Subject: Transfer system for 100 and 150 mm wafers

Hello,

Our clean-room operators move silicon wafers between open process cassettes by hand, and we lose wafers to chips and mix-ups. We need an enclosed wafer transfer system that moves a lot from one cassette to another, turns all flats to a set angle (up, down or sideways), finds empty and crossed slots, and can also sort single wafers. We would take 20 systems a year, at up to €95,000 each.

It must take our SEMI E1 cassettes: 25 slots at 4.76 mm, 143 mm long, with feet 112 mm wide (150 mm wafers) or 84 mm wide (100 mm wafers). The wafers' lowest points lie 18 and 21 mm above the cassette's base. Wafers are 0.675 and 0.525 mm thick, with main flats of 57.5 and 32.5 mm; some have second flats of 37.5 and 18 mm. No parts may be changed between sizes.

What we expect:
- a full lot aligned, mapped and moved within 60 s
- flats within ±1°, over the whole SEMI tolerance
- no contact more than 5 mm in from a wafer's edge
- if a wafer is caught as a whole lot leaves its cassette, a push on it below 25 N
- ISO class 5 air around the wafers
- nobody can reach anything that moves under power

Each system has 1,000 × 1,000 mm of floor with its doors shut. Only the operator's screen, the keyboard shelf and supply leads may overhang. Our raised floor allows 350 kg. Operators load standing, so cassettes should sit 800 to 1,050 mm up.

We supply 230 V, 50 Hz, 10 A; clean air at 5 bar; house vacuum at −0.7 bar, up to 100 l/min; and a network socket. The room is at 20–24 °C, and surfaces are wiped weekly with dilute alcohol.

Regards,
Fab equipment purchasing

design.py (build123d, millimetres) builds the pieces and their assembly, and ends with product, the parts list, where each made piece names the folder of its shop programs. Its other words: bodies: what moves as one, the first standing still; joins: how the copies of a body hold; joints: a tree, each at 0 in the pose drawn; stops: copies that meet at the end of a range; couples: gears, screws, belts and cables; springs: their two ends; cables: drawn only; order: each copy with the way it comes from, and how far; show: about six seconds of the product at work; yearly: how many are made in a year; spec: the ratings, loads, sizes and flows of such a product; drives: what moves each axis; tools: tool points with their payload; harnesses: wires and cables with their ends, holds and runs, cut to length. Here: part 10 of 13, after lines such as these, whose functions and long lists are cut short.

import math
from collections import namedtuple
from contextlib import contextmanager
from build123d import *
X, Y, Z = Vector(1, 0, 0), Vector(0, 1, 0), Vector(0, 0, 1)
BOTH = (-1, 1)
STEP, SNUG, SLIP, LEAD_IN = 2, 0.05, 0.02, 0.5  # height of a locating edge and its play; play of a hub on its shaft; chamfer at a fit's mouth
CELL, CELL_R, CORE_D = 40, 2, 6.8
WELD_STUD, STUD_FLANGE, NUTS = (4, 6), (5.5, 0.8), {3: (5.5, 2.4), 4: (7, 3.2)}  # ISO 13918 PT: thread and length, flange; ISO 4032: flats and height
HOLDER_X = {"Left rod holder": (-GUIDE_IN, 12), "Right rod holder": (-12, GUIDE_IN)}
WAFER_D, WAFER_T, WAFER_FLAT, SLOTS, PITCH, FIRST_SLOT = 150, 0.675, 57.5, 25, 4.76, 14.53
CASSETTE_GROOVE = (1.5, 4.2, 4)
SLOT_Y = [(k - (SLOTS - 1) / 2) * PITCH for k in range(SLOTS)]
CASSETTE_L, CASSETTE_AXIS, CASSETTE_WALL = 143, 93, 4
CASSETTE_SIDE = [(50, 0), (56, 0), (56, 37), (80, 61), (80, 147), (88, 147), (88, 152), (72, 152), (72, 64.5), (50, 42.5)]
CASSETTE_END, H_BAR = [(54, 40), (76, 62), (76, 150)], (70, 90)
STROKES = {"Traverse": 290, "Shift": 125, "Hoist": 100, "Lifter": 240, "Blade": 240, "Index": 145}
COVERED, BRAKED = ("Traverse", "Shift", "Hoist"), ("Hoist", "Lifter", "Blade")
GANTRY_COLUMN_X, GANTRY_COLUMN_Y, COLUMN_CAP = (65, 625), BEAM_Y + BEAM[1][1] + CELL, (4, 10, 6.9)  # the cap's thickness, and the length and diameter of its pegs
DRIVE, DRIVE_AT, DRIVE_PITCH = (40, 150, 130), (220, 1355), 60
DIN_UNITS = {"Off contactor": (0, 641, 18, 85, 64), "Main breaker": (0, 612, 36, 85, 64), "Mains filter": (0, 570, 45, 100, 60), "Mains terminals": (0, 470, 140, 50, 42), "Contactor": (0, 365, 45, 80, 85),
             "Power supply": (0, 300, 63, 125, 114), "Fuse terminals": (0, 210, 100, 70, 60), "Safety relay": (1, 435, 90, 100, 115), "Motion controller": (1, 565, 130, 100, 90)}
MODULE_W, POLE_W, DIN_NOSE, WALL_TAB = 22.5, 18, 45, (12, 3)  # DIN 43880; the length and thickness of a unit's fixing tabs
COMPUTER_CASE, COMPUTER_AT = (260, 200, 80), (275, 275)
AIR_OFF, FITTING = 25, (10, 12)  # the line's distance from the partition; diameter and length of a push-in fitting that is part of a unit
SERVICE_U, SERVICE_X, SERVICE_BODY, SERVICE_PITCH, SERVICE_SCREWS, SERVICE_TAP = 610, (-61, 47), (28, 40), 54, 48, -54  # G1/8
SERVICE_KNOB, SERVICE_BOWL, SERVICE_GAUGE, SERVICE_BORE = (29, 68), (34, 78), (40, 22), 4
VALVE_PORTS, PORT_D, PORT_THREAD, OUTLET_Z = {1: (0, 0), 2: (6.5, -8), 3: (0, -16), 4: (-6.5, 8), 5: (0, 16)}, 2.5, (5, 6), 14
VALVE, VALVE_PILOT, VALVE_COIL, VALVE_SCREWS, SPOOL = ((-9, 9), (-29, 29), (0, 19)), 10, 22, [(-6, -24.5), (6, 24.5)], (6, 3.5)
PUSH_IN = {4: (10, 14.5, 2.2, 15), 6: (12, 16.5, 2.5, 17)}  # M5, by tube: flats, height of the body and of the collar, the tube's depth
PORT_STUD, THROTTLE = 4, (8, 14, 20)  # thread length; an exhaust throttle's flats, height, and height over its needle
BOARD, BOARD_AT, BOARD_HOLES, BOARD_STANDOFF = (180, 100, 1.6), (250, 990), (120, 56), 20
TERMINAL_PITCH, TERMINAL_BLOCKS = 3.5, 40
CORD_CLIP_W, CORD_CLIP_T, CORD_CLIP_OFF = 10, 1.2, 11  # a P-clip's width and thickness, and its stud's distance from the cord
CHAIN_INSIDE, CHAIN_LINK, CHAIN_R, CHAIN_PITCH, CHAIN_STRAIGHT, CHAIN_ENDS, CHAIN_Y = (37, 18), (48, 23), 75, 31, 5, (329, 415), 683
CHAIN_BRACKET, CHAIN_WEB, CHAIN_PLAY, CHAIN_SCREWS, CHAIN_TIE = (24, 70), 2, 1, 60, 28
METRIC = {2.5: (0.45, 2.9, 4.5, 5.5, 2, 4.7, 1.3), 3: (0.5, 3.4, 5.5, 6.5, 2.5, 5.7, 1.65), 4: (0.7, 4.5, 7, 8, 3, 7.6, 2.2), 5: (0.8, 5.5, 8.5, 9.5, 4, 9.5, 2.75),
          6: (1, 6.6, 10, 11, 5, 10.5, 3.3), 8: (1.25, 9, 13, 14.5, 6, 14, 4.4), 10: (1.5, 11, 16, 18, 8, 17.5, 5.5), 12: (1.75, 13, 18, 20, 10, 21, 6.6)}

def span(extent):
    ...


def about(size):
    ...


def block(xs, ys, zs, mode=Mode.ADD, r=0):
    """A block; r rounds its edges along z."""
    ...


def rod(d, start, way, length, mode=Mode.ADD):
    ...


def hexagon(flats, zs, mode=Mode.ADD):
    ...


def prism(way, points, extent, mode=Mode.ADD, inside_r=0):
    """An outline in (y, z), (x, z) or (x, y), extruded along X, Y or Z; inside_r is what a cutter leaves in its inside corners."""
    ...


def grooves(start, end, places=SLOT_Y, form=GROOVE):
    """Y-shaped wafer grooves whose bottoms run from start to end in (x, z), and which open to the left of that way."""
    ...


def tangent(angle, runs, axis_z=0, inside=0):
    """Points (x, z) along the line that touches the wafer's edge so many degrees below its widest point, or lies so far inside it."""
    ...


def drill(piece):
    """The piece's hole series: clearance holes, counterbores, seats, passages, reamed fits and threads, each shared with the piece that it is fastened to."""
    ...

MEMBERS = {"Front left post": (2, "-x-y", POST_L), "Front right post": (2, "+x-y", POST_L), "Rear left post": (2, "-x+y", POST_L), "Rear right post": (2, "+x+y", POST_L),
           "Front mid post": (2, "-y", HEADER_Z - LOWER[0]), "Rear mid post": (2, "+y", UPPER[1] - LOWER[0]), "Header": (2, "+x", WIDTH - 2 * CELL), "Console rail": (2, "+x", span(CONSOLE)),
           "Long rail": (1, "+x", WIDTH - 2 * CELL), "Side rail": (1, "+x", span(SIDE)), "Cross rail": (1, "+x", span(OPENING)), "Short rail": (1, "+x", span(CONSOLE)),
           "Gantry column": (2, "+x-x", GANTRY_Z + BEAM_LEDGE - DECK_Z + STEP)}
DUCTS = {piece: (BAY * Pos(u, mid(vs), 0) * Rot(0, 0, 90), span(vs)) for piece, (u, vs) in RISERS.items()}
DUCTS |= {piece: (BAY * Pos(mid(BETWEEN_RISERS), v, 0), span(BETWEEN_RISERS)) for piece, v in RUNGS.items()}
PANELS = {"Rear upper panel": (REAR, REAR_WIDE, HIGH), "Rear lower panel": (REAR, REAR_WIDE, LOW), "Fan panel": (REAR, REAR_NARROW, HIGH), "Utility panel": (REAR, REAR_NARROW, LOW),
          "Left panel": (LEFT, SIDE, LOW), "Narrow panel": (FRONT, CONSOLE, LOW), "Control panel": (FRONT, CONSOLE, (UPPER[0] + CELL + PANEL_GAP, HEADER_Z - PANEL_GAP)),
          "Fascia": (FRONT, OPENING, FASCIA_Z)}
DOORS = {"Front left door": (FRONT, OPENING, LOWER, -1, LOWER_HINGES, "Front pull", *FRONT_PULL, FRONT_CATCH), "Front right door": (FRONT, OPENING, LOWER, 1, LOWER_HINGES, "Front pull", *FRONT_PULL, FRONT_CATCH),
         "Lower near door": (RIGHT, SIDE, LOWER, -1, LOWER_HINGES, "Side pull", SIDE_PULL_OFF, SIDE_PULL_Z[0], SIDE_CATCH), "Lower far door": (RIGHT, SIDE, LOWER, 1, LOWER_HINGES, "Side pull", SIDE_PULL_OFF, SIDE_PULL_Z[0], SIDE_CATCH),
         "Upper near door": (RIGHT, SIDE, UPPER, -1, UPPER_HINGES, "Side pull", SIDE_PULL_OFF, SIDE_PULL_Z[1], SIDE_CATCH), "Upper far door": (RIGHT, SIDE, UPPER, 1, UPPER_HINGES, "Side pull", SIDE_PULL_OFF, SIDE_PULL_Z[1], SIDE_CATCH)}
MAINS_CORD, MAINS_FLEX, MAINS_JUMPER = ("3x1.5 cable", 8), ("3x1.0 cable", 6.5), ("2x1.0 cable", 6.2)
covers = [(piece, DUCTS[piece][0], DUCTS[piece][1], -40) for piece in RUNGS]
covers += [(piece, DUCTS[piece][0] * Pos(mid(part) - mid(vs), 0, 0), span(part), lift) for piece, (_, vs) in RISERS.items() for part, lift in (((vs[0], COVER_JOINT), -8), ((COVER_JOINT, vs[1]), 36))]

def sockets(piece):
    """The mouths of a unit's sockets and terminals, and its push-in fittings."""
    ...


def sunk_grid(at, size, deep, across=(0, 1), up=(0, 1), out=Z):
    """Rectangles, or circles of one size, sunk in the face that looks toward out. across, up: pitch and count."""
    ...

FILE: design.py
def cord_clip(d):
    with BuildPart() as p:
        axis = (-CORD_CLIP_W / 2, 0, d / 2 + CORD_CLIP_T)
        rod(d + 2 * CORD_CLIP_T, axis, X, CORD_CLIP_W)
        block(about(CORD_CLIP_W), (0, CORD_CLIP_OFF + CORD_CLIP_W / 2), (0, 2 * CORD_CLIP_T))
        rod(d, axis, X, CORD_CLIP_W, Mode.SUBTRACT)
        rod(METRIC[WELD_STUD[0]][1], (0, CORD_CLIP_OFF, 0), Z, 2 * CORD_CLIP_T, Mode.SUBTRACT)
        rod(STUD_FLANGE[0] + 0.5, (0, CORD_CLIP_OFF, 0), Z, 1, Mode.SUBTRACT)
    return p.part


def make_board_standoff():
    with BuildPart() as p:
        hexagon(5.5, (0, BOARD_STANDOFF))
        rod(3, (0, 0, 0), -Z, 6)
        rod(3, (0, 0, BOARD_STANDOFF), -Z, 7, Mode.SUBTRACT)
    return p.part


def make_column_cap():
    with BuildPart() as p:
        block(about(CELL), (STEP - CELL, CELL), (0, COLUMN_CAP[0]), r=CELL_R)
        chamfer(p.edges().group_by(Axis.Z)[-1], 1)
        for y in about(CELL):
            rod(COLUMN_CAP[2], (0, y, 0), -Z, COLUMN_CAP[1])
    return p.part


def make_drag_chain():  # its links are drawn in one piece
    (wide, high), reach = CHAIN_LINK, span(CHAIN_ENDS)
    centre, turns = Vector((reach - CHAIN_STRAIGHT * CHAIN_PITCH) / 2, CHAIN_R + high / 2), round(math.pi * CHAIN_R / CHAIN_PITCH)
    pins = [Pos(centre) * Rot(0, 0, 180 * k / turns) * Pos(0, CHAIN_R) for k in range(turns + 1)]
    pins += [Pos(centre + Vector(k * CHAIN_PITCH, s * CHAIN_R)) for s, end in zip(BOTH, (0, reach)) for k in range(1, int((end - centre.X - CHAIN_BRACKET[0]) / CHAIN_PITCH) + 1)]
    with BuildPart() as p:
        for (across, thick), mode in ((CHAIN_LINK, Mode.ADD), (CHAIN_INSIDE, Mode.SUBTRACT)):
            with BuildSketch(Plane.XZ):
                with Locations(centre):
                    Circle(CHAIN_R + thick / 2)
                    Circle(CHAIN_R - thick / 2, mode=Mode.SUBTRACT)
                    Rectangle(2 * CHAIN_R, 3 * CHAIN_R, align=(Align.MIN, Align.CENTER), mode=Mode.SUBTRACT)
                for s, end in zip(BOTH, (0, reach)):
                    with Locations(centre + Vector(0, s * CHAIN_R)):
                        Rectangle(end + CHAIN_BRACKET[0] / 2 - centre.X, thick, align=(Align.MIN, Align.CENTER))
            extrude(amount=across / 2, both=True, mode=mode)
        with BuildSketch(Plane.XZ):  # windows between the cross bars
            with Locations(pins):
                Rectangle(CHAIN_PITCH / 2, 1.5 * high)
        extrude(amount=CHAIN_INSIDE[0] / 2, both=True, mode=Mode.SUBTRACT)
        with BuildSketch(*[Plane.XZ.offset(y) for y in about(wide)]):  # pins and joints
            with Locations(pins):
                Circle(high / 5)
                Rectangle(1, 1.5 * high)
        extrude(amount=1, both=True, mode=Mode.SUBTRACT)
        for s in BOTH:
            block(about(CHAIN_BRACKET[0]), sorted((s * wide / 2, s * CHAIN_BRACKET[1] / 2)), (0, high))
        drill("Drag chain")
    return p.part


def make_chain_bracket():  # without the pivots that enter the last link
    deep = CHAIN_WEB + CHAIN_PLAY + CHAIN_LINK[1]
    with BuildPart() as p:
        block(*map(about, CHAIN_BRACKET), (-deep, 0))
        block(about(CHAIN_BRACKET[0]), about(CHAIN_LINK[0] + 2 * CHAIN_PLAY), (-deep, -CHAIN_WEB), Mode.SUBTRACT)
        drill("Chain bracket")
    return p.part


def din_case(piece, nose, shoulder):
    """A case that clips over its rail, with a nose of that height between two shoulders for the terminals. Gives its sizes."""
    wide, high, deep = DIN_UNITS[piece][2:]
    block(about(wide), about(high), (-4, shoulder))
    block(about(wide), about(nose), (0, deep))
    block(about(wide), about(35.1), (-1.05, 0), Mode.SUBTRACT)
    block(about(wide), about(34), (-4, 0), Mode.SUBTRACT)
    sockets(piece)
    return wide, high, deep


def make_main_breaker(shoulder=44):
    with BuildPart() as p:
        wide, high, deep = din_case("Main breaker", DIN_NOSE, shoulder)
        sunk_grid((0, 0, shoulder), 7, 6, (POLE_W, 2), ((high + DIN_NOSE) / 2, 2))  # terminal screws
        sunk_grid((0, 0, deep), (0.6, high), deep - shoulder + 1)
        prism(X, [(-8, deep - 2), (6, deep - 2), (15, deep + 8), (10, deep + 12)], about(wide - 6))  # toggle
    return p.part


def make_contactor(shoulder=62):
    with BuildPart() as p:
        wide, high, deep = din_case("Contactor", DIN_NOSE, shoulder)
        sunk_grid((0, 0, shoulder), 7, 6, (10, 4), ((high + DIN_NOSE) / 2, 2))  # main terminals
        sunk_grid((0, 0, deep), 6, 5, (10, 4), (32, 2))  # coil and mirror contact
        sunk_grid((0, 0, deep), (20, 10), 4)
        block(about(8), about(6), (deep - 4, deep))  # the armature's flag
    return p.part


def make_off_contactor(shoulder=44):
    with BuildPart() as p:
        wide, high, deep = din_case("Off contactor", DIN_NOSE, shoulder)
        sunk_grid((0, 0, shoulder), 6, 5, (POLE_W / 2, 2), ((high + DIN_NOSE) / 2, 2))  # terminal screws
        sunk_grid((0, 0, deep), (6, 4), 1)  # the armature's flag
    return p.part


def module_row(piece, count, nose=56, step=22):
    """Modules side by side, each with its terminals on the shoulders and its lamps on the nose."""
    wide, high, deep = din_case(piece, nose, DIN_UNITS[piece][-1] - step)
    for x in (MODULE_W * (k + 0.5) - wide / 2 for k in range(count)):
        sunk_grid((x, 0, deep - step), (3, 3), 4, (5, 4), ((high + nose) / 2, 2))
        sunk_grid((x, 0, deep), (3, 2), 0.6, (9, 2), (8, 5))
        sunk_grid((x + MODULE_W / 2, 0, deep), (0.8, high), step + 1)


def make_safety_relay():
    with BuildPart() as p:
        module_row("Safety relay", 4)
    return p.part


def make_motion_controller():
    with BuildPart() as p:
        module_row("Motion controller", 2)
        wide, _, deep = DIN_UNITS["Motion controller"][2:]
        sunk_grid((0.28 * wide, 8, deep), (42, 24), 1)  # display
        sunk_grid((0.28 * wide, -15, deep), 6, 1, (11, 4))  # keys
    return p.part


def make_power_supply(shoulder=100):
    with BuildPart() as p:
        wide, high, deep = din_case("Power supply", 85, shoulder)
        sunk_grid((0, 0, shoulder), 5, 4, (8, 6), (105, 2))  # terminal screws
        sunk_grid((0, -12, deep), (wide - 16, 3), 3, (0, 1), (7, 7))  # vents
        sunk_grid((0, 28, deep), 4, 2, (14, 2))  # trimmer and lamp
        for s in BOTH:
            sunk_grid((0, s * high / 2, 68), (4, 50), 3, (8, 7), out=Y * s)
    return p.part


def make_mains_terminals(shoulder=30):
    with BuildPart() as p:
        wide, high, deep = din_case("Mains terminals", 22, shoulder)
        count = round(wide / TERMINAL_PITCH)
        sunk_grid((0, 0, deep), (0.5, high), deep - shoulder + 1, (TERMINAL_PITCH, count - 1))
        sunk_grid((0, 0, shoulder), (2, 5), 3, (TERMINAL_PITCH, count), (36, 2))  # release buttons
        sunk_grid((0, 0, deep), (wide, 5), 4)  # the bridges' channel
    return p.part

def make_fuse_terminals(shoulder=42, ways=6):
    with BuildPart() as p:
        wide, high, deep = din_case("Fuse terminals", DIN_NOSE, shoulder)
        sunk_grid((0, 0, deep), (8, high), deep - shoulder, (wide / ways, ways + 1))  # between the fuse carriers
        sunk_grid((0, 0, deep), (5, 20), 2, (wide / ways, ways))
        sunk_grid((0, 0, shoulder), 5, 4, (wide / ways / 2, 2 * ways), ((high + DIN_NOSE) / 2, 2))  # terminal screws
    return p.part


def make_mains_filter(shoulder=22):
    with BuildPart() as p:
        din_case("Mains filter", 72, shoulder)
        fillet(p.edges().group_by(Axis.Z)[-1], 3)
        sunk_grid((0, 0, shoulder), 6, 4, (10, 3), (86, 2))  # terminal screws
        drill("Mains filter")
    return p.part


def wall_case(piece, wide, high, deep):
    block(about(wide), about(high), (0, deep), r=2)
    block(about(wide), about(high + 2 * WALL_TAB[0]), (0, WALL_TAB[1]), r=2)
    sockets(piece)
    drill(piece)


def make_computer():
    _, high, deep = COMPUTER_CASE
    with BuildPart() as p:
        wall_case("Computer", *COMPUTER_CASE)
        sunk_grid((0, 0, deep), (7, high), 12, (10, 25))  # cooling fins
    return p.part


def make_servo_drive():
    wide, high, deep = DRIVE
    with BuildPart() as p:
        wall_case("Servo drive", *DRIVE)
        sunk_grid((-wide / 2, 0, 55), (5, high), 3.5, (8, 11), out=-X)  # cooling fins
        for s in BOTH:
            sunk_grid((0, s * high / 2, 98), (3, 40), 3, (6, 5), out=Y * s)  # vents
        sunk_grid((0, 58, deep), (30, 14), 1)  # display
        sunk_grid((0, 42, deep), 5, 1, (8, 4))  # keys
        sunk_grid((0, -50, deep), (8, 3), 6)  # service socket
    return p.part


def make_air_service_unit():
    """From the inlet: shut-off valve, filter-regulator with bowl and gauge, and the branch to the pressure switch."""
    (high, deep), (regulator, shut_off) = SERVICE_BODY, [Vector(x, 0, AIR_OFF) for x in about(SERVICE_PITCH)]
    with BuildPart() as p:
        rod(SERVICE_BOWL[0], regulator, -Y, SERVICE_BOWL[1])
        fillet(p.edges().sort_by(Axis.Y)[0], 10)
        rod(8, regulator, -Y, SERVICE_BOWL[1] + 10)  # drain
        rod(SERVICE_KNOB[0] - 5, regulator, Y, SERVICE_KNOB[1])
        rod(SERVICE_KNOB[0], regulator + Y * SERVICE_KNOB[1], -Y, 26)
        block(SERVICE_X, about(high), [AIR_OFF + z for z in about(deep)], r=3)
        rod(SERVICE_GAUGE[0], regulator + Z * deep / 2, Z, SERVICE_GAUGE[1])
        sunk_grid(regulator + Z * (deep / 2 + SERVICE_GAUGE[1]), SERVICE_GAUGE[0] - 4, 2)
        rod(26, shut_off, Y, 28)
        block([shut_off.X + x for x in about(36)], (28, 42), [AIR_OFF + z for z in about(8)])  # its handle, open
        rod(12, shut_off, -Y, 36)  # silencer
        block(about(14), about(SERVICE_SCREWS + 14), (0, WALL_TAB[1]), r=3)
        block(about(14), about(high), (0, AIR_OFF))
        sockets("Air service unit")
        rod(SERVICE_BORE, (SERVICE_X[0] - 1, 0, AIR_OFF), X, span(SERVICE_X) + 2, Mode.SUBTRACT)
        rod(PORT_D, (SERVICE_TAP, 0, AIR_OFF), Y, high, Mode.SUBTRACT)
        drill("Air service unit")
    return p.part


def make_solenoid_valve():
    """At rest its spool joins port 1 to 2, and 4 to 5."""
    (_, side), (_, end), (_, top) = VALVE
    with BuildPart() as p:
        block(*VALVE, r=1)
        block(about(2 * side - 2), (end, end + VALVE_PILOT), (1, top - 1))
        block(VALVE[0], (end + VALVE_PILOT, end + VALVE_PILOT + VALVE_COIL), (0, top + 3), r=2)
        rod(5, (0, end + VALVE_PILOT / 2, top - 1), Z, 2)  # manual override
        for pair in ((2, 1), (4, 5)):
            low, high = (VALVE_PORTS[n][1] for n in pair)
            for d, mode in zip(SPOOL, (Mode.SUBTRACT, Mode.ADD)):
                rod(d, (0, low - PORT_D, top / 2), Y, high - low + 2 * PORT_D, mode)
        for x, y in VALVE_PORTS.values():
            way = Vector(-x, 0, top / 2)
            rod(PORT_D, Vector(x, y, 0) - way.normalized(), way, way.length + 1 - SPOOL[1] / 2 - 0.2, Mode.SUBTRACT)
        drill("Solenoid valve")
    return p.part


def push_in_fitting(tube):
    flats, high, collar, deep = PUSH_IN[tube]
    with BuildPart() as p:
        rod(PORT_THREAD[0], (0, 0, 0), -Z, PORT_STUD)
        hexagon(flats, (0, 4))
        rod(flats - 0.2, (0, 0, 0), Z, high)
        rod(tube + 2, (0, 0, high), Z, collar)
        rod(tube + 4, (0, 0, high + collar), -Z, collar / 2)
        rod(tube, (0, 0, high + collar), -Z, deep, Mode.SUBTRACT)
        Hole(PORT_D / 2)
    return p.part


def make_exhaust_throttle():
    flats, high, needle = THROTTLE
    with BuildPart() as p:
        rod(PORT_THREAD[0], (0, 0, 0), -Z, PORT_STUD)
        hexagon(flats, (0, 4))
        rod(flats - 1, (0, 0, 0), Z, high)  # sintered sleeve
        hexagon(5.5, (high, high + 2))
        rod(3, (0, 0, 0), Z, needle)
        rod(PORT_D, (0, 0, -PORT_STUD), Z, high, Mode.SUBTRACT)
    return p.part


def make_cassette():
    with BuildPart() as p:
        front = SLOT_Y[0] - FIRST_SLOT
        rear = front + CASSETTE_L
        prism(Y, CASSETTE_SIDE, (front, rear))
        grooves(*tangent(45, (-10, 32.5), CASSETTE_AXIS), form=CASSETTE_GROOVE)
        grooves((WAFER_D / 2 + 1, 63), (WAFER_D / 2 + 1, 153), form=CASSETTE_GROOVE)
        mirror(about=Plane.YZ)
        block(about(WAFER_D), (front, front + CASSETTE_WALL), H_BAR)
        prism(Y, CASSETTE_END + [(-x, z) for x, z in CASSETTE_END[::-1]], (rear - CASSETTE_WALL, rear))
    return p.part


def make_wafer():
    with BuildPart() as p:
        rod(WAFER_D, (0, 0, -WAFER_T / 2), Z, WAFER_T)
        block((math.sqrt(WAFER_D ** 2 - WAFER_FLAT ** 2) / 2, WAFER_D), about(WAFER_D), about(2), Mode.SUBTRACT)
    return p.part


# ======== Materials, finishes and what is bought

PAINT, ANODISED, DARK = "#dbdad6 paint", "#d2d2cf anodised aluminium", "#55565a anodised aluminium"
MADE = [
    ("aluminium 6063-T6", ANODISED, [*MEMBERS, "Left stile", "Right stile", "Sash top rail", "Sash bottom rail"]),
    ("steel DC01", PAINT, [*PANELS, *DOORS, "Roof", "Floor pan"]),
    ("stainless steel 304", "brushed stainless steel", ["Sill", "Door stop"]),
    ("spring steel", "bright steel", ["Overload spring"]),
    ("stainless spring steel 301", "brushed stainless steel", ["Blade fork"]),
    ("stainless steel 303", "stainless steel", ["Stage post", "Roller shaft", "Clamp journal"]),
    ("aluminium 5052-H32", ANODISED, ["Partition", "Arm hood", "Gripper cover", "Belt guard", "Chain trough", "Cable carrier", "Cable lug", "Shift floor cover", "Hoist front cover", "Jaw shutter",
                                      *[f"{kind} {which} cover" for kind in COVERED for which in ("side", "top")]]),
    ("aluminium 6061-T6", ANODISED, ["Deck", "Stage plate", "Window slider", *HOLDER_X, "Lock hanger", "Tray", "Tray bar", "Clamp block", "Stop block", "Monitor bracket", "Monitor knuckle", *[f"{kind} base" for kind in STROKES],
                                     "Slide carriage", "Necked carriage", "Motor plate", "Belt plate", "End plate", "Lift column", "Lifter yoke", "Comb shelf", "Comb stem", "Index table", "Blade column", "Blade arm", "Mapper bracket",
                                     "Cylinder hanger", "Aligner stand", "Roller cradle", "Cradle end", "Gantry beam", "Outrigger block", "Saddle", "Gantry arm", "Hanger plate", "Hanger back",
                                     "Column plate", "Gripper spine", "Gripper bridge", "Bridge end", "Left jaw arm", "Right jaw arm", "Jaw hanger", "Jaw motor lug", "VESA plate", "Valve manifold"]),
    ("aluminium 6061-T6", DARK, ["Shield stand"]),
    ("aluminium 6063-T6", DARK, ["Guide shield"]),
    ("mild steel S235", "zinc steel", ["Foot plate", "Motor nut plate"]),
    ("steel C45", "blackened steel", ["Tray stop"]),
    ("PEEK ESD", "#38383a plastic", ["Comb", "Jaw", "Blade tip"]),
    ("acetal (POM)", "black plastic", ["Cassette nest", "Cassette key", "Cassette guide", "Window guide"]),  # a dissipative grade
    ("PC ESD", "clear", ["Window pane", "Side pane"]),
    ("FR4", "green plastic", ["Interface board"]),
    ("acrylic", "white plastic", ["Name plate"]),
    ("rubber EPDM", "black rubber", ["Upright gasket", "Level gasket", "Stile gasket", "Rail gasket"]),
    ("rubber PU", "#b9852f rubber", ["End buffer", "Far buffer", "Jaw buffer", "Window buffer", "Roller sleeve"]),
]
BLACK, GREY, STEEL = "black plastic", "#b4b5b2 plastic", "ground steel"
# The unit as sold, and its parts: material, finish, grams
BOUGHT = {
    "universal profile connector 20 x 13, slot 8, for M6": {"Profile connector": ("zinc", "zinc steel", 11)},
    "open rubber grommet, hole 30, bore 24": {"Grommet": ("rubber EPDM", "black rubber", 3)},
    "open rubber grommet, hole 25, bore 19": {"Partition grommet 25": ("rubber EPDM", "black rubber", 3)},
    "open rubber grommet, hole 40, bore 34": {"Partition grommet 40": ("rubber EPDM", "black rubber", 4)},
    "self-adhesive cable tie mount 19 x 19": {"Tie mount": ("PA6", "white plastic", 0.8)},
    "screw-down cable tie saddle 16 x 11, for M3": {"Tie saddle": ("PA6", "white plastic", 0.7)},
    **{f"cable P-clip {d}, for M4": {f"Cord clip {d}": ("PA6", BLACK, 0.8)} for _, d in (MAINS_CORD, MAINS_FLEX)},
    "weld stud ISO 13918 PT M4 x 6": {"Weld stud": ("steel", "bright steel", 0.6)},
    "toothed lock washer DIN 6798 A 5.3": {"Toothed washer": ("stainless spring steel 301", "stainless steel", 0.25)},
    "self-adhesive closed-cell foam tape 5 x 3, cut to length": {"Partition seal": ("foam", "black rubber", 2)},
    "hexagon standoff M3 x 20, male and female": {"Board standoff": ("brass", "nickel", 4)},
    **{f"slotted wiring duct 60 x 80, cut to {length:.0f}, as {piece.lower()}": {piece: ("PVC", GREY, round(0.45 * length))} for piece, (_, length) in DUCTS.items()},
    **{f"cover for wiring duct 60, cut to {length:.0f}": {f"Duct cover {length:.0f}": ("PVC", GREY, round(0.18 * length))} for _, _, length, _ in covers},
    "holder clip for hand scanner": {"Scanner clip": ("acetal (POM)", BLACK, 18)},
    "hammer nut, slot 8, M5": {"Hammer nut M5": ("steel", "zinc steel", 4)},
    "hammer nut, slot 8, M6": {"Hammer nut M6": ("steel", "zinc steel", 4)},
    "levelling foot M12 x 100, base 60, with pad, 500 kg": {"Levelling foot": ("steel", "chrome", 250), "Foot pad": ("rubber NBR", "black rubber", 14)},
    "swivel castor, top plate 60 x 60, 63 x 25 nylon, 120 kg": {"Castor fork": ("steel", "zinc steel", 240), "Castor wheel": ("PA6", "white plastic", 80)},
